We need a desktop soldering robot for the small firms that make surge protectors. It has two tables that take turns under one iron, so the operator can reload one while the other is being soldered. Today one person feeds one iron and half the shift goes on loading. Each load should hold at least five modules (40 x 49 mm, corners rounded to 3 mm), and some customers will bolt on their own jigs, drilled for M4 on a 40 mm grid. Fixture loads go up to 5 kg a table, and whatever turns with the iron up to 2 kg. The iron has to reach joints from any side, leaning 15 to 30 degrees, and lift clear of clamps 70 mm tall. It should come back to the same joint within 0.1 mm. Speeds: 500 mm/s across the bench, 250 mm/s up and down, 600 degrees/s turning.

It stands on a bench place 1,000 mm wide and 800 mm deep, leads included, under an extractor at 950 mm. The bench takes 75 kg for the machine. There's 230 V, of which we may draw 600 W, and shop air at 5 bar. The tip runs at 400 °C and must be cleaned without the operator. Wire is 1.0 mm flux-cored on 500 g reels, 64 mm across, 56 mm wide, 18.4 mm bore. Expect flux smoke and solder spatter all day. The emergency stop must take the power off motors and heater.

We'll build about 300 a year, and parts plus shop work should stay under 4,500 euros each. We're an ordinary machine builder: lathes, mills, saws, laser, press brakes, welding, coating and a few printers in house, and suppliers nearby for castings, mouldings, extrusions, stampings, springs, gears and circuit boards.

**Design reasoning**

## What the modules ask of the axes

A 41 x 50 mm nest takes a module with 0.5 mm clearance all round. Two columns of three nests give six modules on a fixture of 180 x 215 mm.

- **Y:** the fixture must pass under the tip from edge to edge, then come out to the front for loading. That takes 324 mm of travel, plus 4 mm to each buffer.
- **X:** the tables stand 207 mm apart, 27 mm between their edges. They sit right of centre, so the tip cleaner fits on the left. Reaching the cleaner and the right table's far edge takes 433 mm, and the axis has 438 mm.
- **Z:** the nest floor is 177 mm above the bench and the fixture's face 182 mm. With 100 mm of stroke the tip works from 164 to 264 mm, so it lifts 82 mm above the fixture.
- **R:** 180 degrees each way about a vertical axis through the tip, so turning the iron doesn't move the joint.

## Who moves, and on what

| Choice | Taken | Alternative | Why it loses |
|---|---|---|---|
| Carrier of the iron | Beam on two columns | Arm on one column | With 120 N of head on the same 566 mm beam (I = 2.4 x 10⁶ mm⁴), FL³/48EI = 0.003 mm; as an arm, FL³/3EI = 0.043 mm, over two fifths of the 0.1 mm allowed, before its column bends |
| Front-to-back motion | Tables move | Bridge moves | The operator would load beneath the iron, and the motor would drag beam and columns along |
| X and Y drive | Toothed belt, 60 mm a turn | Ball screw, 10 mm lead | 500 mm/s is 500 rpm with the belt and 3,000 rpm with the screw, too fast for a cheap stepper |
| Z drive | Ball screw, 10 mm lead | Same belt | 50 N of weight on a 9.55 mm pulley radius takes 0.48 N m all the time; the screw takes 0.09 N m |
| Tip cleaning | Air jet into a box | Wet sponge | Someone has to wet the sponge, and air is there already |

## Force at each axis

I allow 7 kg for a loaded table (5 kg of load, 2 kg of table, saddle and fixture), 12 kg for the head and 5 kg for the Z slide, all at 5 m/s².

| Axis | Needed | Available |
|---|---|---|
| Y1, Y2 | 7 x 5 = 35 N | 1.2 N m / 9.55 mm = 125 N holding; I count on 75 N running |
| X | 12 x 5 = 60 N | the same |
| Z | 50 + 25 = 75 N, or 0.13 N m at 90 % efficiency | 0.9 N m holding |
| R | 0.02 kg m² x 45 rad/s² = 0.9 N m | 0.45 x 3 = 1.35 N m holding; I count on 0.9 N m running |

Each belt strand is set to 38 N. The motor shaft then carries 76 N, no more than 20 mm from its flange. If a motor stalls, both strands round the idler may carry 125 N. The 6 mm idler pin then sees 250 x 9 / 21.2 = 106 MPa, under a third of C45's 340 MPa yield strength.

A table load of 50 N at the fixture's far end, 119.5 mm from the saddle's middle, puts 25 + 50 x 119.5 / 55 = 134 N on a pair of guide blocks. That is little for 12 mm guides, rated near 2.8 kN a block. The head runs on 15 mm ones. A 10 mm lead runs back under weight, so the Z motor has a power-off brake.

## Keeping the tip on the joint

The iron's arc plate has a slot of 160 mm radius about the tip. Two 6 mm pins, 6 degrees to either side of the middle, guide it in a 6.05 mm slot. Their play lets the tip shift by up to 0.025 / sin 6° = 0.24 mm when the lean is changed, so the tip has to be set again afterwards.

The iron floats 8 mm along its own axis against two springs. Two knobs set the force, estimated at 10 to 16 N. Wire needle and blow pipe ride on the floating saddle and stay with the tip.

R turns in two 20 x 37 x 9 bearings, preloaded with 100 N by a wave spring. A loose ring stops it about 3 degrees past each half turn and so protects the leads.

In the feeder, a 10 N spring acts 38 mm from the lever's pivot and the wire 19 mm from it, so the nip presses with 20 N.

## Spatter, smoke and dross

A folded cover roofs each Y drive. The saddle passes beneath its skirts and carries the table on two risers outside. The tip is blown clean in a stainless box with a lift-out tray.

## Pieces and how they are made

The price aim decides most of this: at 300 a year, press tools and casting patterns pay back slowly, while an extrusion die is cheap and saves milling on every piece. One bed profile serves both Y axes and Z, (2 x 470 + 202) x 300 = 343 m a year.

| Pieces | Material | Process | What it asks of the shape |
|---|---|---|---|
| Y and Z beds, columns, beam, X carriage, hanger, slot bed | Aluminium 6063-T6 | Extruded, sawn, milled where it matters | Constant section; seats, slots and holes are cut afterwards |
| Shell, head covers, controller case, beam guard, chain tray | Steel DC01 | Laser, brake, powder coat; closed corners welded | One sheet thickness a piece, 0.2 mm seams |
| Y covers | Aluminium 5052-H32 | Laser, brake, weld, powder coat | As above |
| Cleaner's box, tray and lid, flags, belt guard | Stainless 304 | Laser, brake; the box's corners welded | 1 mm sheet |
| Deck, tables, R motor mount | Aluminium 6061-T6 | Laser from plate, then drilled or countersunk | Flat |
| Saddles, nut bracket, slide, iron holder | Aluminium 6061-T6 | Milled | Open pockets, round inner corners |
| Idler pins, idler and screw spacers, R sleeve | Steel C45 | Turned | Round |
| R shaft | Stainless 303 | Turned, keyway and flat milled | Steps that fall away from one flange |
| Fixtures | Phenolic laminate | Milled | 3.2 mm corner radii |

Bought: guides, ball screw, belts, pulleys, bearings, steppers, drivers, supplies, iron, air parts, sensors, pendant and buttons.

## Leads that have to move

The Y motors are fixed, so the tables have no cables. Seven lines cross to the head side by side in a drag chain 40 mm wide inside. With their gaps they take 38.6 mm. The chain's 48 mm radius is 8 diameters of the thickest.

## Building and opening it

The deck goes on its frame bars, then both Y drives, shell, saddles, covers and tables. The bridge is built on the bench and set on pins in the deck. Carriage, Z, R and iron follow, then head covers and feeder. The wired pan closes the base from below, then the rear panel goes on. Controller, regulator and cleaner are mounted last.

Two knobs free the iron in its seat, and its lead unplugs at the boot. The solder tray lifts 4 mm and draws out to the front.

## Against the brief

| Target | Verdict |
|---|---|
| Reload one table while the other works | Missed: layout and travel allow it, but nothing keeps the operator's hands from the hot iron and the moving tables |
| Five modules a load; M4 on 40 mm | Met: six; grid in each table |
| 5 kg a table, 2 kg on the iron | Tables met: 35 N of 75 N. The 2 kg isn't shown: R needs all the 0.9 N m I count on, and both are estimates, so it must speed up more gently or get a stronger motor. The table's edge gives 0.016 mm under 50 N |
| Any side, 15 to 30 degrees of lean | Met for turn (180 degrees each way) and lean (27 degrees of slot less 12 between the pins leave 15); to be tested beside tall parts, as the wire arm's bracket hangs to 10 mm above the tip, and lower at steep lean until the arm is reset; it would strike a 70 mm clamp beneath it, so the arm must be raised or drawn in |
| Clear 70 mm clamps | Met: 82 mm |
| 0.1 mm repeatability | To be tested; it can only hold as long as the lean isn't changed |
| 500 and 250 mm/s, 600 degrees/s | To be tested; the motors turn at 500, 1,500 and 300 rpm, and Z's torque at speed is the open one |
| 1,000 x 800 x 950 mm | Met without the guards: about 890 x 710 x 835 mm with its own leads; 110 mm of width remain for the shop's air hose on the right |
| 75 kg | To be weighed with the guards on: budget 60 kg, though the parts add up to about 67 kg without them |
| 600 W | To be tested: with a 250 W motor supply the supplies can give 250 + 200 + 35 = 485 W, or 485 / 0.85 = 571 W from the mains if they are 85 % efficient. A 350 W one would make it 585 / 0.85 = 688 W, 88 W too much. Whether 250 W carries all axes speeding up at once is to be tested too |
| 5 bar air, 400 °C tip, reel | Reel met: 18.4 mm bore on an 18 mm spindle; the air parts' pressure ratings are to be checked with their makers; tip temperature to be tested |
| Unattended cleaning | To be tested |
| Smoke and spatter all day | Not shown: the Y drives are roofed, but the iron's guide is open at its sides and the base's air inlet has no filter; the guide needs a cover and the inlet a filter, then a long run |
| Emergency stop | A relay cuts the motor and heater supplies' mains; to be tested |
| 4,500 euros | Not costed, which must be done with the guards before release; belts, steppers without encoders, shared extrusions and folded sheet serve it |

Trade-offs I accept, but for the first and fourth, which stay open:

- Without encoders, a lost step shows only at the next homing, and joints until then are off. The robot must home at every change of table, or get encoders.
- The columns are just 25 mm thick along X. At 75 N the bridge sways about 0.04 mm, so the head must settle before the tip lands.
- Drivers, motor supply and logic supply stand on the pan, which has to come off to change them.
- Pendant and start box have no holder. Before a run they must be laid on the bench, where there is room in front of the controller. A holder clear of the tables is still to be drawn.
- At steep lean the blow pipe has to be slid down and the wire arm set again.

What I don't accept is that nothing fences the hot iron and the moving tables from the operator's hands. Before release the machine must get a screen round the iron and a guard at each loading place, set out by a risk assessment and interlocked wherever they open, so that one table stands still for reloading while the other is soldered out of reach. Whether they fit the 800 - 710 = 90 mm of depth and about 75 - 67 = 8 kg that are left is still to be checked, and the price will rise. The model lacks the screen, the guards and their interlocks.

design.py (build123d, millimetres) builds the pieces and their assembly, and ends with product, the parts list, where each made piece names the folder of its shop programs. Its other words: bodies: what moves as one, the first standing still; joins: how the copies of a body hold; joints: a tree, each at 0 in the pose drawn; stops: copies that meet at the end of a range; couples: gears, screws, belts and cables; followers: pushed along until they touch; springs: their two ends; cables: drawn only; order: each copy with the way it comes from, and how far; show: about six seconds of the product at work; pushed: stays until it is moved on; carries: the load of its use; yearly: how many are made in a year; spec: the ratings, loads, sizes and flows of such a product; drives: what moves each axis; tools: tool points with their payload; unit: two parts of one bought reducer or screw. Part 1 of 5:

FILE: design.py
"""Desktop twin-table soldering robot: two Y tables, and X, Z and R under one iron."""

from collections import defaultdict
from contextlib import contextmanager
from math import acos, asin, atan2, cos, degrees, hypot, radians, sin, tan

from build123d import *


UP, DOWN = Vector(0, 0, 1), Vector(0, 0, -1)
FRONT, BACK = Vector(0, -1, 0), Vector(0, 1, 0)
LEFT, RIGHT = Vector(-1, 0, 0), Vector(1, 0, 0)


def grid(us, vs):
    return [(u, v) for u in us for v in vs]


def both(v):
    return (-v, v)


def corners(u, v):
    return grid(both(u), both(v))


def around(centres, spots):
    return [(a + u, b + v) for a, b in centres for u, v in spots]


def leaning(radius, angle):
    """A point at that distance from the tip, leaning from upright toward +x."""
    return (radius * sin(radians(angle)), radius * cos(radians(angle)))


# Screws
PITCH = {3: 0.5, 4: 0.7, 5: 0.8, 6: 1, 8: 1.25}
CLEAR = {3: 3.4, 4: 4.5, 5: 5.5, 6: 6.6, 8: 9}
CAP_HEAD = {3: 5.5, 4: 7, 5: 8.5, 6: 10, 8: 13}
COUNTERBORE = {3: 6, 4: 8, 5: 10, 6: 11}
SINK = {3: 6.72, 4: 8.96, 5: 11.2}
KEY = {3: 2.5, 4: 3, 5: 4, 6: 5, 8: 6}
SMALL_KEY = {3: 2, 4: 2.5, 5: 3}
KNOB = {3: (9, 5), 4: (12, 8), 6: (13, 6)}
WASHER = {3: (3.2, 7, 0.5), 4: (4.3, 9, 0.8), 5: (5.3, 10, 1), 6: (6.4, 12, 1.6)}
CLINCH = {3: 4.2, 4: 5.4}  # holes for self-clinching nuts and standoffs
STUD_HOLE, DUCT_HOLE, DUCT_SLOT, CABLE_NOTCH = 4, 25, (44, 15), 9
PIN_D, PIN_L, PIN_SEAT, PIN_SLIP, PIN_SLOT_L, PIN_DEEP = 4, 12, 3.98, 4.03, 6, 8  # the pins that locate the axes on each other

# Base
BASE_W, BASE_D, BASE_TOP, FOOT_H = 620, 490, 130, 20
SLOPE_RUN, SLOPE_DROP = 50, 40
SLOPE = degrees(atan2(SLOPE_DROP, SLOPE_RUN))
SHEET, PAN_T = 1.5, 2
# The folded corners of shell, covers, hood and case close to a seam, which is TIG welded with its relief and ground flush; the bead isn't drawn
SEAM, RELIEF = 0.2, 0.5
INSIDE = BASE_W / 2 - SHEET
PAN_TOP = FOOT_H + PAN_T
FRAME_X, FRAME_W, FRAME_H, FRAME_FRONT = 255, 20, 60, 22
DECK_T = 12
DECK_Z = PAN_TOP + FRAME_H
DECK_TOP = DECK_Z + DECK_T
DECK_SCREWS_Y, PAN_SCREWS_Y, FEET_Y, SIDE_SCREWS_Y = (60, 220, 380, 470), (90, 255, 410), (45, 465), (70, 215, 360)
SIDE_SCREWS_Z = (FOOT_H + 14, DECK_Z + DECK_T / 2)
REAR_SCREWS_Z = (PAN_TOP + 15, PAN_TOP + 45)
BUTTON_HOLE, BUTTON_DOWN = 22.3, 31  # IEC 60947-5-1 hole for 22 mm buttons
START_X, STOP_X, POWER_X = (64, 106), 175, 256
SOCKET_X, SOCKET_Z, SOCKET_SCREWS = 220, 55, corners(37, 18)
DSUB_X, DSUB_SCREWS, ROCKER_X = -14, grid(both(12.5), [0]), 24
REAR_Z, INLET_X, FAN_X = PAN_TOP + 30, 205, 25
INLET_SCREWS, FAN_SCREWS = grid([0], both(20)), corners(20, 20)
GLANDS_X, HOSES_X, BOX_PLUG_X, PENDANT_PLUG_X = (-152, -126), (-226, -204), -178, 80

# Electrics on the pan
DRIVERS, DRIVER_EARS = [(x, y) for y in (300, 185) for x in (-170, -45, 80)], 55
MOTOR_SUPPLY_AT, SUPPLY_SCREWS = (-128, 62), corners(75, 25)
LOGIC_SUPPLY_AT, LOGIC_SCREWS = (196, 200), grid([0], both(27.5))
RELAY_AT, STRIP_AT, VALVE_AT, MOTOR_PLUGS_AT, SMALL_EARS = (196, 300), (196, 370), (-200, 395), (-140, 425), 26
PAN_EARTH, SHELL_EARTH, REAR_EARTH, CASE_EARTH = (232, 395), (-15, -70), (150, 0), (-60, 40)
BOARD_AT, BOARD_L, BOARD_W, BOARD_T, SPACER_H = (25, 410), 150, 100, 1.6, 8  # its sockets and fuse lie just behind the rear panel
BOARD_SCREWS = grid((-70, 0, 70), both(45))
SOCKETS = {**{f"driver {k + 1}": (x, 43) for k, x in enumerate((-54, -36, -18, 18, 36, 54))},
           "head": (-50, 29), "home X": (-24, 29), "home Y1": (-10, 29), "home Y2": (11, 29), "controller": (31, 29), "pendant": (55, 29),
           "valve": (-66, 14), "fan": (-66, 2), "start box": (-66, -10), "relay": (65, 12), "supply": (66, 2),
           "start 1": (-48, -43), "start 2": (-16, -43), "serial": (22, -43), "mode": (38, -43), "stop": (55, -43)}

# Linear axes. An axis has its own frame: y along the travel, z up from the underside of its bed.
FLOOR, BLOCK_TOP, BUFFER_L = 8, 38, 10
MGN9 = dict(w=9, h=6.5, pitch=20, sunk=3.5, top=10, under=2, wide=20, long=29, screws=corners(7.5, 5), deep=3)
MGN12 = dict(w=12, h=8, pitch=25, sunk=4.5, top=13, under=3, wide=27, long=34.7, screws=corners(10, 7.5), deep=3.5)
MGN15 = dict(w=15, h=10, pitch=40, sunk=4.5, top=16, under=4, wide=32, long=42, screws=corners(12.5, 10), deep=4)
RAIL_BORE = 3.5  # MGN rails' holes for M3
BED_W, RIB_W, GAUGE, BLOCK_PITCH, BED_SCREW_X = 98, 17, 80, 55, 23
SEAT, SHOULDER = BLOCK_TOP - MGN12["top"], 1.5
NEMA23, NEMA23_PILOT, NEMA23_FLANGE = corners(23.57, 23.57), 38.1, 5
NEMA17, NEMA17_PILOT = corners(15.5, 15.5), 22
PULLEY_TEETH, BELT_PITCH, PULLEY_D, PULLEY_FLANGE = 20, 3, 18.3, 23
# Each strand is set to 38 N: the belt then passes the rated 75 N, and its 76 N within 20 mm of the flange are what a NEMA 23 shaft bears.
BELT_Z, BELT_W, BELT_T = 18.5, 15, 1.2
WHEEL_W = BELT_W + 3
WHEEL_Z, PIN_THREAD = BELT_Z - WHEEL_W / 2, (-18, -5.5)
CLAMP_L, CLAMP_BODY_L, CLAMP_LOW, CLAMP_TOP, CLAMP_T = 32, 28, -9.5, BLOCK_TOP - BELT_Z, 2
CLAMP_SCREWS, CLAMP_HANGERS = grid(both(11), [14]), grid([0], both(5))
SWITCH_SCREWS, FLAG_SCREWS, FLAG_T = grid([0], both(9.5)), grid([9], both(5)), 1

# Y tables
Y_AXES, Y_TRAVEL, Y_POSE = (-78, 129), 332, (-150, -162)  # 324 of work, and 4 to each buffer
Y_MID = BASE_D / 2
Y_BED_L, Y_RAIL_L, Y_WHEELS = 470, 425, 198
Y_BED_SCREWS, Y_BED_PINS = grid(both(BED_SCREW_X), (-180, -30, 140)), grid([0], (-170, 150))
Y_FLAG = (-19, 28)
Y_SWITCH = (Y_FLAG[0], Y_FLAG[1] - Y_TRAVEL / 2)
SADDLE_W, SADDLE_L, SADDLE_T, SADDLE_H, RISER_W = 176, 82, 7, 27, 9
TABLE_SCREWS = corners((SADDLE_W - RISER_W) / 2, 32)
Y_COVER_W, Y_COVER_H, Y_SKIRT = 155, 25, 15
BRIDGE_T, BRIDGE_H = 16, BASE_TOP + Y_COVER_H - SHEET - DECK_TOP - SEAT
BRIDGE_Y = (Y_TRAVEL + SADDLE_L + BRIDGE_T) / 2 + BUFFER_L
BRIDGE_BUFFER, COVER_SCREW_X = (20, BLOCK_TOP - SEAT + SADDLE_T / 2), 25
TABLE_W, TABLE_L, TABLE_T, TABLE_BACK = 180, 200, 8, 12  # the table sits back on its saddle, so that its front edge comes under the tip
TABLE_GRID = grid((-60, -20, 20, 60), (-80, -40, 0, 40, 80))  # M4 on a 40 mm grid
FIXTURE_L, FIXTURE_T = 215, 15
NEST_W, NEST_L, NEST_DEEP, NESTS = 41, 50, 5, grid(both(37.5), (-63, 0, 63))
FIXTURE_SCREWS, FIXTURE_DOWELS, DOWEL_SEAT = grid([0], both(65)), grid([0], both(90)), 5.98
SHELL_RESTS = grid([x + side for x in Y_AXES for side in both(68)], (175, 325))

# Columns, beam and X
COLUMN_W, COLUMN_D, COLUMN_X, COLUMN_Y, COLUMN_TOP = 25, 90, 295.5, 445, 645
COLUMN_L = COLUMN_TOP - DECK_TOP
COLUMN_BOLTS, LID_SCREW_Y, LID_T = (-37, -16, 16, 37), 37, 5
COLUMN_PIN_IN, COLUMN_PINS_Y = 8, both(40)
COLUMN_NOTCH = COLUMN_D / 2 - COLUMN_PINS_Y[1] + PIN_SLOT_L / 2
BEAM_L, BEAM_Z, BEAM_WALL, X_Z = 2 * COLUMN_X - COLUMN_W, 530, 4, 597
BEAM_LOW, BEAM_ROOF = BEAM_Z - X_Z, 3
BEAM_BOLTS, BEAM_PINS = grid(both(37), (BEAM_LOW + 8, -6)), grid(both(37), [3])
BEAM_COVER_TOP, BEAM_COVER_SCREWS = 634, grid((-268, 0, 268), [5])
BEAM_GUARD_X, BEAM_GUARD_SCREWS = -49, grid([-58.5], (-262, -170, 46, 262))
X_MIN, X_MAX, X_POSE, X_CLAMP = -223, 223, -84, -16.5  # 438 of work, and 4 to each buffer
X_RAILS, X_BLOCK_PITCH, X_RAIL_L, X_SEAT = (-32, 28), 58, 550, BLOCK_TOP - MGN15["top"]
X_IDLER, X_MOTOR, X_PLATE_L, X_PLATE_T, X_PLATE_SCREWS = -270, 237, 86, 4, corners(24, 35)
X_BUFFERS_X, X_BUFFER_Y = both(6), BEAM_L / 2 - X_MAX - BUFFER_L  # two buffers on the carriage meet each column
X_FLAG = (-56, 0)
X_SWITCH = (X_FLAG[0], X_MIN)
CHAIN_X, CHAIN_W, CHAIN_H, CHAIN_R, CHAIN_FIXED, CHAIN_MOVING = -94, 44, 18, 48, 35, 40
CHAIN_SCREWS, CHAIN_EARS = grid(both(CHAIN_W / 2 + 4), [0]), CHAIN_W / 2 + 8
TRAY_L, TRAY_MID, TRAY_Z, TRAY_SCREWS = 280, 143, BLOCK_TOP - 2 * CHAIN_R - CHAIN_H - PAN_T, grid((-60, 30, 120), [33])
BEAM_EXIT, DUCT_Z, HEATER_ENTRY_Z = -110, 562, 385
SWITCH_EXIT, CARRIAGE_DUCT = (X_MIN - 15, DUCT_Z - X_Z + 10), (CHAIN_X, 2)

# Head and Z. The head's frame lies on the ball screw, at the height of the bench.
HEAD_W, HEAD_FRONT, HEAD_BACK, HEAD_LOW, HEAD_TOP, HEAD_T, HEAD_R = 114, -91, 33, 528, 835, 1.2, 4
HEAD_IN = HEAD_W / 2 - HEAD_T
HOOD_BACK, HOOD_LOW, HOOD_R, HOOD_CHAMFER = 135, 655, 60, 18
VENT_Y, VENT_L, VENT_W, VENTS_Z = 78, 56, 5, range(692, 797, 13)
SCREW_Y, SCREW_UP, SCREW_LEAD = 363, 23, 10
Z_BED_L, Z_MID, Z_RAIL_L, Z_TRAVEL, Z_POSE = 202, 637, 200, 108, 31  # 100 of work, and 4 to each buffer
Z_BED_SCREWS, Z_END_SCREWS, SHELF_PINS = grid(both(BED_SCREW_X), (-88, -15)), grid(both(40), [13]), grid(both(40), [4])
Z_FOOT_T, SHELF_T, SHELF_FRONT, CARRIAGE_T = 8, 10, -52, 8
Z_BED_LOW, SHELF_Z = Z_MID - Z_BED_L / 2, Z_MID + Z_BED_L / 2
SHELF_MID, SHELF_TOP = SHELF_Z + SHELF_T / 2, SHELF_Z + SHELF_T
CARRIAGE_FRONT, CARRIAGE_BACK = COLUMN_Y - SCREW_Y - SCREW_UP, COLUMN_Y - SCREW_Y - HEAD_BACK
NUT_H, NUT_DROP, NUT_SCREW_X, NUT_SCREWS = 22, 28, 20.5, corners(*leaning(16, 60))
SUPPORT_H, SUPPORT_SCREW_X, SUPPORT_PIN_X, RETAINER_SCREWS = 18, 17, 25, grid(both(16), [-6])
Z_BUFFER, Z_BUFFER_SUNK, Z_SWITCH, Z_FLAG = (25.5, 4), 2, (-30, -38), (-30, 20)
# Reliefs for the guide blocks and for the heads of the ball nut's screws leave each Z buffer 4 to give
BLOCK_RELIEF, BLOCK_RELIEF_W, FOOT_RELIEF, NUT_RELIEF_D, NUT_RELIEF = 2, 12, (54, 20), 7, 3
Z_BLOCK_Y = SCREW_UP - BLOCK_TOP + (MGN12["top"] - MGN12["under"]) / 2
SUPPORT_Z = Z_BED_LOW - Z_BUFFER_SUNK + 2 * BUFFER_L + NUT_H + Z_TRAVEL
SLIDE_W, SLIDE_T, SLIDE_TOP, SLIDE_LOW = 110, 10, 42, -124
COVER_SCREWS_LOW, COVER_SCREW_Y, HOOD_SCREWS_Y = grid([28], (540, 620)), -25, (41, 115)
HEAD_BOARD_Y, HEAD_BOARD_L, HEAD_BOARD_W, HEAD_BOARD_SCREWS = 62, 90, 50, corners(40, 20)
HEAD_SOCKETS = {"signals": (2, -16), "R": (25, -16), "feed": (-21, -16), "brake": (9, 18), "R motor": (32, 2), "home R": (15, 2),
                "home Z": (-33, 2), "feed motor": (-17, 2), "wire": (-26, 18), "jam": (-12, 18)}
COUPLER_AT, COUPLER_H, COUPLER_SCREWS = (-46, -9), 22, grid([0], both(10))
FEEDER_ENTRY, HOOD_ENTRY_Z, LOOM_EXIT, LOOM_CLIP, LOOM_D = (77, 690), 700, (-50, 817), (-73, 645), 17

# R. Heights are above the shaft's flange.
R_Y, R_Z, TIP_DROP = -53, 468, 223
R_HOUSING_W, R_HOUSING_Z, R_HOUSING_H = 45, 10, 70
R_BACK = SCREW_UP - BLOCK_TOP - SLIDE_T - R_Y
R_HOUSING_SCREWS = grid(both(14), (20, 50))
R_BEARING, R_FLANGE_SCREWS, R_PILOT = (20, 37, 9, 26), corners(11, 11), 16
R_WAVE_FREE, R_WAVE_H = 4, 2  # the wave spring under the upper bearing's outer ring preloads the pair with 100 N
R_TOP = R_HOUSING_Z + R_HOUSING_H
R_BELT_Z, R_PLATE_Z, R_PLATE_T, R_CENTRES, R_FLAG_R, R_PLATE_SCREW_X = 105.5, 114, 8, 32.5, 30, 30
R_FLAG_Z, R_THREAD_END, R_SHAFT_END = R_TOP + 3, R_TOP + 11, R_BELT_Z + 4.5
R_KEYWAY_W, R_KEYWAY_FLOOR, R_FLAT, R_FLAT_FROM = 4, 8.5, 7.5, R_BELT_Z - 12
RING_T, RING_EAR_D, RING_EAR_R, RING_EAR_TURN, RING_LUG = 2, 6, 28, 44, 23
RING_PLAY = RING_EAR_TURN - degrees(acos((R_BACK - RING_EAR_D / 2) / RING_EAR_R))
R_MOUNT_T, R_MOUNT_SCREWS = 4, [(4, -4), (4, -25.5), (46, -25.5)]
R_SMALL_D, R_LARGE_D = 12.2, 37.7  # 20 and 60 teeth of 2 mm pitch
IDLER_BEARING, SCREW_BEARING, PINCH_BEARING = (6, 13, 5, 8.2), (8, 22, 7, 12.5), (5, 16, 5, 8.5)
IDLER_SEAT, R_SEAT = 12.99, 37.03  # N7, and G7 for retaining compound
R_PLATE_X, R_PLATE_FRONT, GUARD_SCREWS = (-40, 52), -32, grid((-26, 38), [R_PLATE_T / 2])

# Iron and holder, about the tip
LEAN, ARC_Y, ARC_T, ARC_IN, ARC_OUT, ARC_SLOT, ARC_END = 15, 27, 6, 146, 184, 160, -24
ARC_SCREWS, ARC_PINS, ARC_SLOT_W = both(2), both(6), 6.05
HANGER_W, HANGER_D, HANGER_H, HANGER_T = 44, 62, 75, 8
HANGER_BACK = ARC_Y + ARC_T + HANGER_T
HANGER_OUTLINE = [(HANGER_BACK - y, -z) for y, z in ((0, 0), (HANGER_D, 0), (HANGER_D, HANGER_T), (HANGER_T, HANGER_T), (HANGER_T, HANGER_H), (0, HANGER_H))]
IRON_D, HOLDER_W, HOLDER_L, HOLDER_AT, FLOAT, IRON_STOP_T, SPRING_BRIDGE_T = 18, 42, 59, 140, 8, 8, 12
IRON_BOOT, IRON_BOOT_L = Pos(0, 0, 204) * Rot(0, 0, 55) * Rot(0, -90, 0), 10
BOOT_THREAD, BOOT_PLUG_L = 6, 20
HOLDER_BACK = ARC_Y - MGN9["top"]
IRON_RAIL_L = HOLDER_L + FLOAT - 1
IRON_RAIL_AT = HOLDER_AT + (HOLDER_L + FLOAT) / 2
IRON_STOPS = (HOLDER_AT - IRON_STOP_T, HOLDER_AT + HOLDER_L + FLOAT)
IRON_BLOCKS = grid([0], both(15))
IRON_BLOCK_SCREWS = around(around([(0, HOLDER_L / 2)], IRON_BLOCKS), MGN9["screws"])
CAP_T, CAP_L, CAP_SCREW_X, CAP_SCREWS_Z = 13, 54, 15, (12, 42)
IRON_STOP_SCREWS, HOLDER_FLOOR = grid(both(6), [IRON_STOP_T / 2]), 3.5
HEAT_GUARD_W, HEAT_GUARD_L, HEAT_GUARD_T, HEAT_GUARD_AT = 19, 78, 2, (19, 45)
SPRINGS, SPRING_SUNK, SPRING_SEAT = grid(both(15), [10]), 9, 3
SPRING_L, SPRING_FREE, SPRING_D, SPRING_WIRE = SPRING_SUNK + FLOAT + SPRING_SEAT, 23, 6, 0.5  # with the weight of iron and wire arm, the tip presses 10 to 16 N
PRELOAD_SCREW_L, COLLAR_AT, COLLAR_D, COLLAR_L = 16, 108, 26, 14

# Wire arm, about the tip. Its links swivel at post, elbow and needle; the needle slides in its post, and the elbow stud in the arm link.
POST_R, POST_LEAN, ARM_LEAN, NEEDLE_LEAN = 176, -13, -30, -52
ARM_L, ARM_W, LINK_L, LINK_W, LINK_T = 158, 16, 70, 14, 8
SWIVEL_D, EYE_BORE, EYE_SCREW, EYE_END, SLIT = 8, 8.03, 7.5, 12, 1
POST_D, POST_NOSE, STUD_L = 12, 10, 37
SADDLE_LEFT, WING_X, WING_Z = -30, (-38, -22), 26  # the saddle's wing carries the wire arm, so that the needle floats with the tip
WING_SCREWS = grid([sum(WING_X) / 2], (34, 51))
ARM_BRACKET_T, ARM_BRACKET_IN, ARM_BRACKET_OUT, ARM_BRACKET_END = 5, 167, 202, -16
SETTER_T, SETTER_BAR, SETTER_OUT, SETTER_DROP, SETTER_TAB = 2, 5, 13, 21, 10
SETTER_SCREW = (-17, 2 * HOLDER_BACK - LINK_T / 2 - STUD_L)  # a turn moves the needle's point 1.6 mm
NEEDLE_D, NEEDLE_L, NEEDLE_PORT_L, PIPE_D, PIPE_WALL, PIPE_L, PIPE_FROM = 6, 71, 6, 6, 1.5, 140, 70  # for more lean the pipe is slid down, and its throttle passes under the hanger
JET_L, THROTTLE_PORT, THROTTLE_PORT_L = 26, Pos(0, 0, 5) * Rot(0, -90, 0), 16
POST_AT = leaning(POST_R, POST_LEAN)
ELBOW = tuple(p - a for p, a in zip(POST_AT, leaning(ARM_L, ARM_LEAN)))
ELBOW_ACROSS, ELBOW_ALONG = leaning(hypot(*ELBOW), degrees(atan2(*ELBOW)) - NEEDLE_LEAN)
NEEDLE_GRIP = leaning(ELBOW_ALONG + (LINK_L ** 2 - ELBOW_ACROSS ** 2) ** 0.5, NEEDLE_LEAN)
LINK_FALL = degrees(asin((ELBOW[1] - NEEDLE_GRIP[1]) / LINK_L))

# Wire feeder, about the front face of its motor
FEED_AT, FEED_X, FEED_Z, FEED_D, FEED_WALL = (-88, -23, 750), (-54, 26), (-68, 47), 28, 6
FEED_MID = (sum(FEED_X) / 2, sum(FEED_Z) / 2)
FEED_W, FEED_H = FEED_X[1] - FEED_X[0], FEED_Z[1] - FEED_Z[0]
FEED_LID_SCREWS = [(FEED_MID[0] + x, FEED_MID[1] + z) for x, z in corners(FEED_W / 2 - 4.5, FEED_H / 2 - 4.5)]
ROLLER_D, ROLLER_BORE, WIRE_D, WIRE_BITE, WIRE_Y = 16, 5.02, 1, 0.15, -14
WIRE_X, PINCH_X = -(ROLLER_D + WIRE_D) / 2, WIRE_BITE - ROLLER_D - WIRE_D
LEVER_X, LEVER_W, LEVER_T, PIVOT_Z, PINCH_SPRING_Z, RELEASE_Z = -31, 10, 9.8, 19, -19, -44
RELEASE_SHUT, RELEASE_OPEN = 2, 4  # the release pin's play in its hole: the nip runs from 0.25 to 2
PINCH_SPRING_Y, PINCH_SPRING_L, PINCH_SPRING_FREE, PINCH_SPRING_WIRE = -11, 16, 22, 0.7  # 10 N, and 20 N at the nip
WIRE_SENSORS_Z, WIRE_SENSOR_SCREWS, SENSOR_LEADS = (24, -24), grid(both(7), [0]), [(-32, 30), (10, -32)]
TUBE_D, TUBE_TOP, GUIDE_RISE, GUIDE_R, GUIDE_BEND, GUIDE_END = 4, WIRE_SENSORS_Z[1] - 13.5, 26, 15, 109, 20
GUIDE_SCREW = (WIRE_X, FEED_Z[1] - FEED_WALL / 2)
FEED_PLATE_T, FEED_SIDE_SCREWS, WINDOW_W, WINDOW_H, WINDOW_Z = 5, grid([-14], (-25, 25)), 56, 64, -3
SPOOL_AT, SPOOL_D, SPOOL_W, SPOOL_SEAT, DRAG_T, DRAG_SQUEEZE = (78, 772), 64, 56, 4, 4, 1.4
SPINDLE_L = SPOOL_SEAT + SPOOL_W + DRAG_T - DRAG_SQUEEZE

# Controller, regulator, cleaner, start box and pendant
CASE_W, CASE_D, CASE_H, CASE_AT = 188, 120, 250, (-417, 380, 240)
CASE_BAR_T, CASE_BAR_W, CASE_BAR_L, CASE_BAR_Y, CASE_BAR_Z = 15, 30, 275, 418.5, 135
CASE_BOLTS_Z, BAR_BOLTS_Z, CASE_BACK_SCREWS = (150, 250, 350), (265, 395), grid([CASE_D - 10], both(95))
THERMOSTAT_AT, DISPLAY_AT, KEYPAD_AT, ALARM_AT, HEAT_SWITCH_AT = (-14, 68), (-35, 18), (42, 20), (62, 76), (-28, -65)
THERMOSTAT_SCREWS, DISPLAY_SCREWS, STRAP_T = grid(both(36), [0]), grid(both(43), [0]), 3
CASE_PLUGS, CASE_GLANDS, CASE_FEET = [(-14, 22), (22, 22)], [(30, 62), (62, 62)], grid(both(76), (14, 106))
REGULATOR_OUT, REGULATOR_Z, BRACKET_T, BRACKET_SCREWS = 37, 258, 3, grid(both(16), [-18])
SLOT_BED_AT, SLOT_BED_W, SLOT_BED_L, SLOT_PITCH, SLOT_BED_SCREWS = (-220, 260), 90, 250, 30, corners(40, 100)
DROSS_AT, DROSS_W, DROSS_L, DROSS_LOW, DROSS_HIGH = (-239, 330), 74, 100, 63, 74
DROSS_SCREWS = grid([SLOT_BED_AT[0] - DROSS_AT[0] - x for x in (0, SLOT_PITCH)], (-34, -2))
DROSS_LIP, DROSS_TRAY_Z, DROSS_TRAY_H = 4, 3.2, 28  # the tray stands on the screws' heads
DROSS_FRONT, DROSS_SIDE, DROSS_MOUTH = 42, 53, (-21, 14)  # the mouth is open to the front and to the right of this corner
SPLASH_FROM, SPLASH_H = 8, 80
DROSS_SLOPE, NOZZLE_AT = degrees(atan2(DROSS_HIGH - DROSS_LOW, DROSS_L)), (-20, 46)
NOZZLE_IN, NOZZLE_OUT, NOZZLE_PORT_L = 50, 20, 20
NOZZLE_PORT = Pos(0, 0, NOZZLE_OUT) * Rot(90, 0, 0)
START_BOX_AT, PENDANT_AT, PENDANT_TURN = (-162, 270), (146, 412), 5
PENDANT_BOOT, PENDANT_BOOT_L = Pos(-82, 75, 26) * Rot(0, -90, 0), 36


# Places on faces: each is a Location whose z points out of the material.
def at(point, way):
    return Plane(point, x_dir=BACK if abs(Vector(way).X) > 0.01 else RIGHT, z_dir=way).location


def top(z, spots=((0, 0),)):
    return [at((x, y, z), UP) for x, y in spots]


def under(z, spots=((0, 0),)):
    return [at((x, y, z), DOWN) for x, y in spots]


def front(y, spots=((0, 0),)):
    return [at((x, y, z), FRONT) for x, z in spots]


def back(y, spots=((0, 0),)):
    return [at((x, y, z), BACK) for x, z in spots]


def left(x, spots=((0, 0),)):
    return [at((x, y, z), LEFT) for y, z in spots]


def right(x, spots=((0, 0),)):
    return [at((x, y, z), RIGHT) for y, z in spots]


def sides(x, spots):
    return left(-x, spots) + right(x, spots)


def insides(x, spots):
    return right(-x, spots) + left(x, spots)


def on_slope(x):
    return Pos(x, 0, 0) * Rot(SLOPE, 0, 0) * Pos(0, -BUTTON_DOWN, 0)


def rail_holes(guide, length):
    count = int((length - 10) // guide["pitch"]) + 1
    return [(0, (k - (count - 1) / 2) * guide["pitch"]) for k in range(count)]


Y_RAIL_SCREWS = around(grid(both(GAUGE / 2), [0]), rail_holes(MGN12, Y_RAIL_L))
X_RAIL_SCREWS = around(grid(X_RAILS, [0]), rail_holes(MGN15, X_RAIL_L))
Z_RAIL_SCREWS = around(grid(both(GAUGE / 2), [0]), rail_holes(MGN12, Z_RAIL_L))
DECK_PINS = around(grid(Y_AXES, [Y_MID]), Y_BED_PINS) + grid(both(COLUMN_X - COLUMN_PIN_IN), [COLUMN_Y + y for y in COLUMN_PINS_Y])
X_BUFFERS = front(-X_BUFFER_Y, grid(X_BUFFERS_X, [CARRIAGE_T / 2])) + back(X_BUFFER_Y, grid(X_BUFFERS_X, [CARRIAGE_T / 2]))
X_HANGERS = around([(0, X_CLAMP)], CLAMP_HANGERS)
EAR_SCREWS = around(DRIVERS, grid(both(DRIVER_EARS), [0])) + around([RELAY_AT, STRIP_AT, VALVE_AT, MOTOR_PLUGS_AT], grid(both(SMALL_EARS), [0]))
BLOCKS, X_BLOCKS = corners(GAUGE / 2, BLOCK_PITCH / 2), grid(X_RAILS, both(X_BLOCK_PITCH / 2))


# Features that many pieces share. Each works on the BuildPart that is open.
CUT = Mode.SUBTRACT
STANDING, HANGING = (Align.CENTER, Align.CENTER, Align.MIN), (Align.CENTER, Align.CENTER, Align.MAX)


def block(xs, ys, zs, mode=Mode.ADD):
    with Locations((sum(xs) / 2, sum(ys) / 2, sum(zs) / 2)):
        Box(abs(xs[1] - xs[0]), abs(ys[1] - ys[0]), abs(zs[1] - zs[0]), mode=mode)


def pads(places, width, length, height, radius, mode=Mode.ADD):
    """Rectangles with round corners that stand on the places."""
    with BuildSketch(*[Plane(p) for p in places]) as outline:
        RectangleRounded(width, length, radius)
    extrude(outline.sketch.faces(), amount=height, mode=mode)


def pockets(places, width, length, depth, radius):
    pads(places, width, length, -depth, radius, CUT)


def slots(places, length, width, depth, turn=0):
    with BuildSketch(*[Plane(p) for p in places]) as outline:
        SlotOverall(length, width, rotation=turn)
    extrude(outline.sketch.faces(), amount=-depth, mode=CUT)


def prism(plane, points, height, mode=Mode.ADD):
    with BuildSketch(plane) as outline:
        Polygon(*points, align=None)
    extrude(outline.sketch, amount=height, dir=plane.z_dir, mode=mode)


def hexagon(z, across, height, mode=Mode.ADD):
    with BuildSketch(Plane.XY.offset(z)) as outline:
        RegularPolygon(across / 2, 6, major_radius=False)
    extrude(outline.sketch, amount=height, mode=mode)


def turned(profile, mode=Mode.ADD):
    """A body of revolution about z, from a closed outline of (diameter, z)."""
    with BuildSketch(Plane.XZ) as outline:
        Polygon(*[(d / 2, z) for d, z in profile], align=None)
    revolve(outline.sketch, Axis.Z, mode=mode)


def bosses(places, d, height):
    with Locations(*places):
        Cylinder(d / 2, height, align=STANDING)


def holes(places, d, depth):
    with Locations(*places):
        Cylinder(d / 2, depth, align=HANGING, mode=CUT)


def sink(places, d, rim):
    with Locations(*places):
        Cone(d / 2, rim / 2, (rim - d) / 2, align=HANGING, mode=CUT)


def seats(places, d, depth):
    """Bores that fit something, with a lead-in."""
    holes(places, d, depth)
    sink(places, d, d + 0.8)


def tapped(places, m, depth):
    """Blind threads, drilled three pitches deeper."""
    holes(places, m, depth)
    holes(places, m - PITCH[m], depth + 3 * PITCH[m])


def counterbored(places, m, depth, sunk):
    holes(places, CLEAR[m], depth)
    holes(places, COUNTERBORE[m], sunk)


def countersunk(places, m, depth):
    holes(places, CLEAR[m], depth)
    sink(places, CLEAR[m], SINK[m])


def flange(p, q, ahead, inward, leg, t, angle=90, r=None):
    """Bends sheet inward from the edge p to q of its outer face, and runs on for leg: a length,
    or an outline of (along the edge, along the leg). Gives the far edge, for the next flange."""
    p, q, r, a = Vector(p), Vector(q), r or t, radians(angle)
    along, width = (q - p).normalized(), (q - p).length
    hinge = p + inward * (r + t)
    revolve(Face(Wire.make_polygon([p, q, q + inward * t, p + inward * t])), Axis(hinge, ahead.cross(inward)), angle)
    ahead, inward = ahead * cos(a) + inward * sin(a), inward * cos(a) - ahead * sin(a)
    start = hinge - inward * (r + t)
    outline = leg if isinstance(leg, list) else [(0, 0), (width, 0), (width, leg), (0, leg)]
    extrude(Face(Wire.make_polygon([start + along * u + ahead * v for u, v in outline])), amount=t, dir=inward)
    end = start + ahead * max(v for _, v in outline)
    return end, end + along * width, ahead, inward


def mirrored(half):
    return half + [(-x, y) for x, y in reversed(half)]


def winged(half, wing, leg):
    """A flange's outline that grows wider past its bend, up to the corner's seam."""
    return [(u + half, v) for u, v in mirrored([(half, 0), (half, RELIEF), (half + wing, RELIEF), (half + wing, leg)])]


def section(plane, outline, voids, length):
    """A length of extrusion; voids are (x, y, width, height, corner radius)."""
    with BuildSketch(plane) as profile:
        Polygon(*outline, align=None)
        for x, y, width, height, radius in voids:
            with Locations((x, y)):
                RectangleRounded(width, height, radius, mode=CUT)
    extrude(profile.sketch, amount=length, dir=plane.z_dir)


def rail_seats(edge, seat, length):
    """Milled across both ribs, up to the shoulder that the master rail is pushed against; the other rail is run in from it."""
    block((edge - BED_W, edge), both(length / 2), (seat, seat + SHOULDER), CUT)


def bed_outline():
    """The extrusion of the Y and Z beds: a trough between two rail ribs."""
    edge = BED_W / 2
    return mirrored([(edge, 0), (edge, SEAT + SHOULDER), (edge - RIB_W, SEAT + SHOULDER), (edge - RIB_W, FLOOR)])


def bed(length, rail_screws):
    section(Plane.XZ.offset(-length / 2), bed_outline(), [], length)
    rail_seats((GAUGE + MGN12["w"]) / 2, SEAT, length)
    tapped(top(SEAT, rail_screws), 3, 8)


def beam_outline():
    """The beam's extrusion: a box with two rail ribs on top, and a lip behind for the home switch."""
    edge, seat, trough, lip = COLUMN_D / 2, X_SEAT + SHOULDER, 19, X_FLAG[0] - 8
    rear, fore = X_RAILS[0] - 8, X_RAILS[1] + 11
    return [(edge, BEAM_LOW), (edge, FLOOR), (fore, FLOOR), (fore, seat), (trough, seat), (trough, FLOOR), (-trough, FLOOR), (-trough, seat),
            (rear, seat), (rear, FLOOR), (lip, FLOOR), (lip, BEAM_ROOF), (-edge, BEAM_ROOF), (-edge, BEAM_LOW)]


BEAM_VOIDS = [(0, -30, 62, 66, 1), (0, -32.5, COLUMN_D - 2 * BEAM_WALL, 39, 3)]
COLUMN_OUTLINE = mirrored([(COLUMN_W / 2 - 1, -COLUMN_D / 2), (COLUMN_W / 2, 1 - COLUMN_D / 2), (COLUMN_W / 2, COLUMN_D / 2 - 1), (COLUMN_W / 2 - 1, COLUMN_D / 2)])
COLUMN_VOIDS = [(0, 0, 17, 19, 2), (0, -26.5, 15, 8, 2), (0, 26.5, 15, 8, 2)]
T_SLOT = [(3.1, 0), (3.1, -2.5), (6, -2.5), (6, -8), (-6, -8), (-6, -2.5), (-3.1, -2.5), (-3.1, 0)]  # slot 6
SLOT_BED_OUTLINE = ([(-SLOT_BED_W / 2, Y_COVER_H), (-SLOT_BED_W / 2, 0), (SLOT_BED_W / 2, 0), (SLOT_BED_W / 2, Y_COVER_H)]
                    + around(grid((SLOT_PITCH, 0, -SLOT_PITCH), [Y_COVER_H]), T_SLOT))
SLOT_BED_VOIDS = [(x, 8.5, 33, 11, 2) for x in both(18.5)]
CARRIAGE_OUTLINE = [(CHAIN_X - CHAIN_EARS - 1, 0), (CARRIAGE_BACK - 1.5, 0), (CARRIAGE_BACK, -1.5), (CARRIAGE_BACK, BEAM_LOW - BLOCK_TOP),
                    (CARRIAGE_FRONT, BEAM_LOW - BLOCK_TOP), (CARRIAGE_FRONT, CARRIAGE_T), (CHAIN_X - CHAIN_EARS - 1, CARRIAGE_T)]


# ---- Base
def make_shell():
    half, bend, low = BASE_W / 2, 2 * SHEET, FOOT_H - BASE_TOP
    flat, rear, notch = half - bend, BASE_D + SHEET, COLUMN_Y - COLUMN_D / 2 - 0.5
    upper, lower = bend * tan(radians(SLOPE / 2)), bend * tan(radians(45 - SLOPE / 2))
    slope, width = hypot(SLOPE_RUN, SLOPE_DROP) - upper - lower, 2 * (flat - SHEET)
    wing = INSIDE - SEAM - width / 2
    with BuildPart() as p:
        prism(Plane.XY.offset(-SHEET), mirrored([(width / 2, upper), (width / 2, bend), (flat, bend), (flat, notch),
                                                 (BEAM_L / 2 - 0.5, notch), (BEAM_L / 2 - 0.5, rear)]), SHEET)
        start, end, *ways = flange((-width / 2, upper, 0), (width / 2, upper, 0), FRONT, DOWN, winged(width / 2, wing, slope), SHEET, SLOPE)
        flange(start + LEFT * wing, end + RIGHT * wing, *ways, -low - SLOPE_DROP - lower, SHEET, 90 - SLOPE)
        cheek = [(bend, bend), (notch, bend), (notch, bend + 1), (rear, bend + 1), (rear, -low), (-SLOPE_RUN, -low),
                 (-SLOPE_RUN, SLOPE_DROP), (-(bend + 1) * SLOPE_RUN / SLOPE_DROP, bend + 1), (bend, bend + 1)]
        for way in (LEFT, RIGHT):
            flange((way.X * flat, bend, 0), (way.X * flat, notch, 0), way, DOWN, [(y - bend, z - bend) for y, z in cheek], SHEET)
        pockets(top(0, grid(Y_AXES, [Y_MID])), 112, Y_BED_L + 4, SHEET, 3)
        holes([on_slope(x) for x in (*START_X, STOP_X, POWER_X)], BUTTON_HOLE, 2 * SHEET)
        socket = [(SOCKET_X, SOCKET_Z - BASE_TOP)]
        pockets(front(-SLOPE_RUN, socket), 66, 28, SHEET, 2)
        holes(front(-SLOPE_RUN, around(socket, SOCKET_SCREWS)), CLINCH[3], SHEET)
        holes(left(-half, [SHELL_EARTH]), STUD_HOLE, SHEET)
        holes(sides(half, grid(SIDE_SCREWS_Y, [z - BASE_TOP for z in SIDE_SCREWS_Z])), 4.8, SHEET)
        holes(top(0, around([SLOT_BED_AT], SLOT_BED_SCREWS)), CLEAR[4], SHEET)
    return p.part


def make_pan():
    flat, nose = INSIDE - 2 * PAN_T, PAN_T - SLOPE_RUN
    with BuildPart() as p:
        block(both(flat), (nose, BASE_D), (0, PAN_T))
        for way in (LEFT, RIGHT):
            flange((way.X * flat, nose, 0), (way.X * flat, BASE_D, 0), way, UP, 18, PAN_T)
        holes(sides(INSIDE, grid(SIDE_SCREWS_Y, [SIDE_SCREWS_Z[0] - FOOT_H])), CLINCH[4], PAN_T)
        holes(top(PAN_T, grid(both(FRAME_X), PAN_SCREWS_Y)), CLEAR[5], PAN_T)
        holes(top(PAN_T, grid(both(FRAME_X), FEET_Y)), 43, PAN_T)  # the pan comes off over the feet
        holes(top(PAN_T, around([MOTOR_SUPPLY_AT], SUPPLY_SCREWS)), CLEAR[4], PAN_T)
        holes(top(PAN_T, [PAN_EARTH]), STUD_HOLE, PAN_T)
        holes(top(PAN_T, around([LOGIC_SUPPLY_AT], LOGIC_SCREWS)), CLEAR[3], PAN_T)
        holes(top(PAN_T, EAR_SCREWS), CLINCH[4], PAN_T)
        holes(top(PAN_T, around([BOARD_AT], BOARD_SCREWS)), CLINCH[3], PAN_T)
        slots(top(PAN_T, grid(range(-220, 1, 20), [-22])), 32, 5, PAN_T, 90)  # air inlet
    return p.part


def make_rear_panel():
    with BuildPart() as p:
        pads(back(0, [(0, (FOOT_H + BASE_TOP - SHEET) / 2 - REAR_Z)]), 2 * INSIDE - 0.6, BASE_TOP - SHEET - FOOT_H, SHEET, 3)
        holes(front(0, grid(both(FRAME_X), [z - REAR_Z for z in REAR_SCREWS_Z]) + around([(FAN_X, 0)], FAN_SCREWS)), CLEAR[4], SHEET)
        for x, length in ((0, 46), *grid(both(7), [42]), *grid(both(14), [32]), *grid(both(21), [16])):
            slots(front(0, [(FAN_X + x, 0)]), length, 4.5, SHEET, 90)
        pockets(front(0, [(INLET_X, 0)]), 48, 28, SHEET, 1)
        holes(front(0, around([(INLET_X, 0)], INLET_SCREWS)), CLINCH[3], SHEET)
        holes(front(0, [REAR_EARTH]), STUD_HOLE, SHEET)
        holes(front(0, grid((*GLANDS_X, BOX_PLUG_X, PENDANT_PLUG_X), [0])), 12.3, SHEET)
        holes(front(0, grid(HOSES_X, [0])), 10, SHEET)
    return p.part


def make_socket_plate():
    with BuildPart() as p:
        pads(top(0), 82, 44, SHEET, 2)
        holes(top(SHEET, SOCKET_SCREWS + around([(DSUB_X, 0)], DSUB_SCREWS)), CLEAR[3], SHEET)
        pockets(top(SHEET, [(DSUB_X, 0)]), 18, 10, SHEET, 2)  # D-sub 9 cut-out
        pockets(top(SHEET, [(ROCKER_X, 0)]), 13, 19.3, SHEET, 0.3)
    return p.part


def make_frame_bar():
    with BuildPart() as p:
        block(both(FRAME_W / 2), (FRAME_FRONT, BASE_D), (0, FRAME_H))
        tapped(top(FRAME_H, grid([0], DECK_SCREWS_Y)), 6, 15)
        tapped(under(0, grid([0], PAN_SCREWS_Y)), 5, 12)
        tapped(under(0, grid([0], FEET_Y)), 8, 17)
        tapped(back(BASE_D, [(0, z - PAN_TOP) for z in REAR_SCREWS_Z]), 4, 10)
        holes(right(FRAME_W / 2, [(COLUMN_Y, FRAME_H / 2)]), DUCT_HOLE, FRAME_W)  # cable way
    return p.part


def make_deck():
    beds, columns = grid(Y_AXES, [Y_MID]), grid(both(COLUMN_X), [COLUMN_Y])
    with BuildPart() as p:
        block(both(INSIDE), (FRAME_FRONT, BASE_D), (0, DECK_T))
        pockets(top(DECK_T, around(beds, [(0, Y_WHEELS)])), 62, 66, DECK_T, 6)
        for y, length in ((110, 100), (250, 120), (380, 80)):
            pockets(top(DECK_T, grid((-186, 26), [y])), 86, length, DECK_T, 15)
        holes(top(DECK_T, around(beds, [(0, -Y_WHEELS)])), 20, DECK_T)  # for the idler pins' nuts
        holes(top(DECK_T, around(beds, Y_BED_SCREWS) + SHELL_RESTS), 6, DECK_T)
        holes(top(DECK_T, around(beds, [Y_SWITCH])), 13, DECK_T)
        holes(top(DECK_T, grid(both(FRAME_X), DECK_SCREWS_Y)), CLEAR[6], DECK_T)
        holes(top(DECK_T, around(columns, grid([0], COLUMN_BOLTS))), CLEAR[8], DECK_T)
        slots(top(DECK_T, grid(both(INSIDE), [COLUMN_Y])), 2 * (INSIDE - COLUMN_X) + 17, 17, DECK_T)  # cable ways into the columns
        tapped(sides(INSIDE, grid(SIDE_SCREWS_Y, [DECK_T / 2])), 4, 9)
        seats(top(DECK_T, DECK_PINS), PIN_SEAT, DECK_T)
    return p.part


# ---- Belt drives and Y tables
def make_y_bed():
    with BuildPart() as p:
        bed(Y_BED_L, Y_RAIL_SCREWS)
        holes(top(FLOOR, Y_BED_PINS[:1]), PIN_SLIP, FLOOR)
        slots(top(FLOOR, Y_BED_PINS[1:]), PIN_SLOT_L, PIN_SLIP, FLOOR, 90)  # the rear pin only sets the bed's direction
        tapped(top(SEAT, corners(GAUGE / 2, BRIDGE_Y)), 4, 10)
        holes(top(FLOOR, Y_BED_SCREWS + [Y_SWITCH]), CLEAR[6], FLOOR)
        holes(top(FLOOR, around([Y_SWITCH], SWITCH_SCREWS)), 3, FLOOR)
        seats(top(FLOOR, [(0, -Y_WHEELS)]), 8, FLOOR)
        slots(top(FLOOR, [(0, Y_WHEELS)]), 42.3, 38.3, FLOOR, 90)  # NEMA 23 pilot, with 4 mm to tension the belt
        slots(top(FLOOR, around([(0, Y_WHEELS)], NEMA23)), 8.5, CLEAR[4], FLOOR, 90)
    return p.part


def make_idler_pin():
    seat = WHEEL_Z - FLOOR
    groove = seat + WHEEL_W + 0.2
    with BuildPart() as p:
        turned([(0, PIN_THREAD[0]), (5, PIN_THREAD[0]), (6, PIN_THREAD[0] + 0.5), (6, -4.5), (7.4, -4.5), (8.03, -4.1), (8.03, 0),
                (11, 0), (11, seat - 0.4), (8, seat - 0.4), (8, seat), (6, seat), (6, groove),
                (5, groove), (5, groove + 0.75), (6, groove + 0.75), (6, groove + 2.4), (5.2, groove + 2.8), (0, groove + 2.8)])
    return p.part


def make_idler_spacer():
    with BuildPart() as p:
        turned([(6.1, 0), (8, 0), (8, WHEEL_W - 2 * IDLER_BEARING[2]), (6.1, WHEEL_W - 2 * IDLER_BEARING[2])])
    return p.part


def make_belt_block():
    face = PULLEY_D / 2
    with BuildPart() as p:
        block(both(6), both(CLAMP_BODY_L / 2), (CLAMP_LOW, CLAMP_TOP))  # clear of the wheels' flanges while the buffers give
        block((6, face), both(CLAMP_L / 2), (CLAMP_LOW, CLAMP_TOP))
        block((face, face + BELT_T), both(CLAMP_L / 2), (-CLAMP_LOW, CLAMP_TOP))  # the plate's land, above the rail ribs
        slots(right(face, [((k - 4.5) * BELT_PITCH, 0) for k in range(10)]), BELT_W + 2, 1.9, 1.2, 90)  # five teeth of each belt end
        tapped(right(face + BELT_T, CLAMP_SCREWS), 3, 7)
        tapped(top(CLAMP_TOP, CLAMP_HANGERS), 4, 11)
    return p.part


def make_belt_plate():
    with BuildPart() as p:
        pads(top(0, [(0, (CLAMP_LOW + CLAMP_TOP) / 2)]), CLAMP_L, CLAMP_TOP - CLAMP_LOW - 1, CLAMP_T, 2)
        holes(top(CLAMP_T, CLAMP_SCREWS), CLEAR[3], CLAMP_T)
    return p.part


def make_flag():
    with BuildPart() as p:
        block((1.5 * FLAG_T, 14), both(10), (-FLAG_T, 0))
        flange((1.5 * FLAG_T, -10, 0), (1.5 * FLAG_T, 10, 0), LEFT, DOWN, 13, FLAG_T)
        holes(top(0, FLAG_SCREWS), CLEAR[3], FLAG_T)
    return p.part


def make_cover_bridge():
    with BuildPart() as p:
        block(both((GAUGE + MGN12["w"]) / 2), both(BRIDGE_T / 2), (0, BRIDGE_H))
        counterbored(top(BRIDGE_H, grid(both(GAUGE / 2), [0])), 4, BRIDGE_H, BRIDGE_H - 22)
        tapped(top(BRIDGE_H, grid(both(COVER_SCREW_X), [0])), 3, 8)
        tapped(back(BRIDGE_T / 2, [BRIDGE_BUFFER]), 4, 8)
    return p.part


def make_saddle():
    with BuildPart() as p:
        block(both(SADDLE_W / 2), both(SADDLE_L / 2), (0, SADDLE_H))
        block(both(SADDLE_W / 2 - RISER_W), both(SADDLE_L / 2), (SADDLE_T, SADDLE_H), CUT)  # the cover passes here
        holes(top(SADDLE_T, around(BLOCKS, MGN12["screws"])), CLEAR[3], SADDLE_T)
        countersunk(top(SADDLE_T, CLAMP_HANGERS), 4, SADDLE_T)
        holes(top(SADDLE_T, around([Y_FLAG], FLAG_SCREWS)), 3, SADDLE_T)
        tapped(top(SADDLE_H, TABLE_SCREWS), 4, 10)
    return p.part


def make_y_cover():
    x, y = Y_COVER_W / 2 - 2 * SHEET, Y_MID - 2 * SHEET - 1.5
    end, side = x - RELIEF, y - RELIEF
    with BuildPart() as p:
        block(both(x), both(side), (-SHEET, 0))
        block(both(end), both(y), (-SHEET, 0))
        for s in both(1):
            flange((s * x, -side, 0), (s * x, side, 0), RIGHT * s, DOWN, winged(side, RELIEF + SHEET - SEAM, Y_SKIRT - 2 * SHEET), SHEET)
            flange((-end, s * y, 0), (end, s * y, 0), BACK * s, DOWN, winged(end, RELIEF + 2 * SHEET, Y_COVER_H - 2 * SHEET - 0.5), SHEET)
        holes(top(0, corners(COVER_SCREW_X, BRIDGE_Y)), CLEAR[3], SHEET)
    return p.part


def make_table():
    with BuildPart() as p:
        pads(top(0), TABLE_W, TABLE_L, TABLE_T, 3)
        counterbored(top(TABLE_T, around([(0, -TABLE_BACK)], TABLE_SCREWS)), 4, TABLE_T, 4.2)
        holes(top(TABLE_T, TABLE_GRID + FIXTURE_SCREWS), 4, TABLE_T)
        seats(top(TABLE_T, FIXTURE_DOWELS), DOWEL_SEAT, TABLE_T)
    return p.part


def make_fixture():
    with BuildPart() as p:
        pads(top(0), TABLE_W, FIXTURE_L, FIXTURE_T, 2)
        pockets(top(FIXTURE_T, NESTS), NEST_W, NEST_L, NEST_DEEP, 3.2)
        holes(top(FIXTURE_T, around(NESTS, [(NEST_W / 2 + 4, 0)])), 4.5, FIXTURE_T)  # for hold-down pegs
        counterbored(top(FIXTURE_T, FIXTURE_SCREWS), 4, FIXTURE_T, 6)
        seats(under(0, FIXTURE_DOWELS), 6.1, 9)
    return p.part


# ---- Bridge and X
def column(outer):
    """What both columns have; outer is left or right."""
    inner, out = (right, -1) if outer is left else (left, 1)
    section(Plane.XY, COLUMN_OUTLINE, COLUMN_VOIDS, COLUMN_L)
    tapped(under(0, grid([0], COLUMN_BOLTS)), 8, 21)
    tapped(top(COLUMN_L, grid([0], both(LID_SCREW_Y))), 5, 13)
    counterbored(outer(out * COLUMN_W / 2, [(y, z + X_Z - DECK_TOP) for y, z in BEAM_BOLTS]), 6, COLUMN_W, 7)
    slots(inner(-out * COLUMN_W / 2, [(0, DUCT_Z - DECK_TOP - 5)]), 50, 17, 5, 90)  # cable way into the beam
    seats(inner(-out * COLUMN_W / 2, around([(0, X_Z - DECK_TOP)], BEAM_PINS)) + under(0, [(-out * COLUMN_PIN_IN, COLUMN_PINS_Y[0])]), PIN_SLIP, PIN_DEEP)
    slots(back(COLUMN_D / 2, [(-out * COLUMN_PIN_IN, 0)]), 2 * PIN_DEEP + PIN_SLIP, PIN_SLIP, COLUMN_NOTCH, 90)  # the rear pin only sets the column's direction


def make_left_column():
    with BuildPart() as p:
        column(left)
        countersunk(right(COLUMN_W / 2, [(CASE_BAR_Y - COLUMN_Y, z - DECK_TOP) for z in BAR_BOLTS_Z]), 5, COLUMN_W)
        slots(left(-COLUMN_W / 2, [(0, HEATER_ENTRY_Z - DECK_TOP)]), *DUCT_SLOT, 5, 90)
    return p.part

def make_right_column():
    with BuildPart() as p:
        column(right)
        tapped(right(COLUMN_W / 2, around([(0, REGULATOR_Z - DECK_TOP)], BRACKET_SCREWS)), 4, 9)
    return p.part


def make_beam():
    roof = FLOOR - BEAM_ROOF
    with BuildPart() as p:
        section(Plane.XZ.offset(-BEAM_L / 2), beam_outline(), BEAM_VOIDS, BEAM_L)
        tapped(front(-BEAM_L / 2, BEAM_BOLTS) + back(BEAM_L / 2, BEAM_BOLTS), 6, 14)
        seats(front(-BEAM_L / 2, BEAM_PINS) + back(BEAM_L / 2, BEAM_PINS), PIN_SEAT, PIN_L / 2)
        rail_seats(X_RAILS[1] + MGN15["w"] / 2, X_SEAT, BEAM_L)
        tapped(top(X_SEAT, X_RAIL_SCREWS), 3, 8)
        seats(top(FLOOR, [(0, X_IDLER)]), 8, roof)
        holes(top(FLOOR, [(0, X_MOTOR)]), 29, roof)
        holes(top(FLOOR, around([X_SWITCH], SWITCH_SCREWS) + BEAM_GUARD_SCREWS), 3, roof)
        holes(top(FLOOR, [X_SWITCH]), CLEAR[6], roof)
        holes(top(X_SEAT, around([(0, X_MOTOR)], X_PLATE_SCREWS)), 4, X_SEAT - BEAM_ROOF)
        pockets(under(BEAM_LOW, [(0, X_MOTOR)]), 61, X_PLATE_L + 1, BEAM_WALL, 5.5)  # the motor goes in here
        holes(under(BEAM_LOW, [(0, X_IDLER)]), 20, BEAM_WALL)  # a socket reaches the idler's nut here
        tapped(right(COLUMN_D / 2, BEAM_COVER_SCREWS), 3, 8)
        holes(left(-COLUMN_D / 2, around([(TRAY_MID, TRAY_Z)], TRAY_SCREWS)), 4, BEAM_WALL)
        holes(left(-COLUMN_D / 2, [(BEAM_EXIT, DUCT_Z - X_Z)]), DUCT_HOLE, BEAM_WALL)
        holes(left(-COLUMN_D / 2, [SWITCH_EXIT]), CLEAR[6], BEAM_WALL)
    return p.part


def make_x_motor_plate():
    with BuildPart() as p:
        pads(top(0), 60, X_PLATE_L, X_PLATE_T, 6)
        holes(top(X_PLATE_T), 38.4, X_PLATE_T)  # NEMA 23 pilot
        holes(top(X_PLATE_T, NEMA23), 4, X_PLATE_T)
        slots(top(X_PLATE_T, X_PLATE_SCREWS), 8.5, CLEAR[4], X_PLATE_T, 90)
    return p.part


def make_beam_cover():
    with BuildPart() as p:
        block((0, SHEET), both(BEAM_L / 2 - 0.5), (BEAM_LOW + SHEET - 1, BEAM_COVER_TOP - X_Z))
        flange((SHEET, 0.5 - BEAM_L / 2, BEAM_LOW + SHEET - 1), (SHEET, BEAM_L / 2 - 0.5, BEAM_LOW + SHEET - 1), DOWN, LEFT, 12, SHEET)
        holes(right(SHEET, BEAM_COVER_SCREWS), CLEAR[3], SHEET)
    return p.part


def make_beam_guard():
    """Closes the belt's trough at the back; the home switch stands in its notch."""
    half, heel = BEAM_L / 2 - 0.5, FLOOR + 2 * SHEET
    notch = (X_MIN - 15, X_MIN + 15)
    with BuildPart() as p:
        block((BEAM_GUARD_X - SHEET, BEAM_GUARD_X), both(half), (heel, BEAM_COVER_TOP - X_Z))
        block((BEAM_GUARD_X - SHEET, BEAM_GUARD_X), notch, (heel, FLOOR + 23), CUT)
        for start, end in ((-half, notch[0]), (notch[1], half)):
            flange((BEAM_GUARD_X, start, heel), (BEAM_GUARD_X, end, heel), DOWN, LEFT, 12, SHEET)
        holes(top(FLOOR + SHEET, BEAM_GUARD_SCREWS), CLEAR[3], SHEET)
    return p.part


def make_beam_lid():
    with BuildPart() as p:
        pads(top(0), 2 * COLUMN_X + COLUMN_W, COLUMN_D, LID_T, 1.5)
        countersunk(top(LID_T, corners(COLUMN_X, LID_SCREW_Y)), 5, LID_T)
    return p.part


def make_chain_tray():
    chain = CHAIN_X + COLUMN_D / 2
    edge = chain - CHAIN_EARS - 2
    with BuildPart() as p:
        block((edge, -2 * PAN_T), both(TRAY_L / 2), (0, PAN_T))
        flange((-2 * PAN_T, -TRAY_L / 2, 0), (-2 * PAN_T, TRAY_L / 2, 0), RIGHT, UP, 37, PAN_T)
        flange((edge, -TRAY_L / 2, 0), (edge, TRAY_L / 2, 0), LEFT, UP, 10, PAN_T)
        holes(right(0, TRAY_SCREWS), CLEAR[4], PAN_T)
        holes(top(PAN_T, around([(chain, CHAIN_FIXED - TRAY_MID)], CHAIN_SCREWS)), CLINCH[3], PAN_T)
    return p.part


def make_x_carriage():
    level = X_Z + BLOCK_TOP
    cover = [(COLUMN_Y - SCREW_Y - y, z - level) for y, z in COVER_SCREWS_LOW]
    with BuildPart() as p:
        section(Plane.XZ.offset(-HEAD_IN), CARRIAGE_OUTLINE, [], 2 * HEAD_IN)
        counterbored(top(CARRIAGE_T, around(X_BLOCKS, MGN15["screws"])), 3, CARRIAGE_T, 3.5)
        countersunk(top(CARRIAGE_T, X_HANGERS), 4, CARRIAGE_T)
        holes(top(CARRIAGE_T, [(X_FLAG[0] - x, y) for x, y in FLAG_SCREWS] + around([(CHAIN_X, CHAIN_MOVING)], CHAIN_SCREWS)), 3, CARRIAGE_T)
        slots(top(CARRIAGE_T, [CARRIAGE_DUCT]), *DUCT_SLOT, CARRIAGE_T)  # cable way
        pockets(top(CARRIAGE_T, grid([0], both(X_BUFFER_Y + 10))), 38, 20, CARRIAGE_T, 7)
        tapped(X_BUFFERS, 4, 8)
        holes(right(CARRIAGE_FRONT, around([(0, Z_MID - level)], Z_BED_SCREWS)), 5, CARRIAGE_FRONT - CARRIAGE_BACK)
        tapped(front(-HEAD_IN, cover) + back(HEAD_IN, cover), 3, 8)
    return p.part


# ---- Z and the head's covers
def make_z_bed():
    ends, support = [(x, SCREW_UP - y) for x, y in Z_END_SCREWS], [SUPPORT_Z + SUPPORT_H / 2 - Z_MID]
    with BuildPart() as p:
        bed(Z_BED_L, Z_RAIL_SCREWS)
        countersunk(top(FLOOR, Z_BED_SCREWS), 5, FLOOR)
        holes(top(FLOOR, grid(both(SUPPORT_SCREW_X), support)), CLEAR[5], FLOOR)
        seats(top(FLOOR, grid(both(SUPPORT_PIN_X), support)), PIN_SEAT, FLOOR)
        seats(back(Z_BED_L / 2, [(x, SCREW_UP - y) for x, y in SHELF_PINS]), PIN_SEAT, PIN_L / 2)
        tapped(front(-Z_BED_L / 2, ends) + back(Z_BED_L / 2, ends), 5, 12)
    return p.part
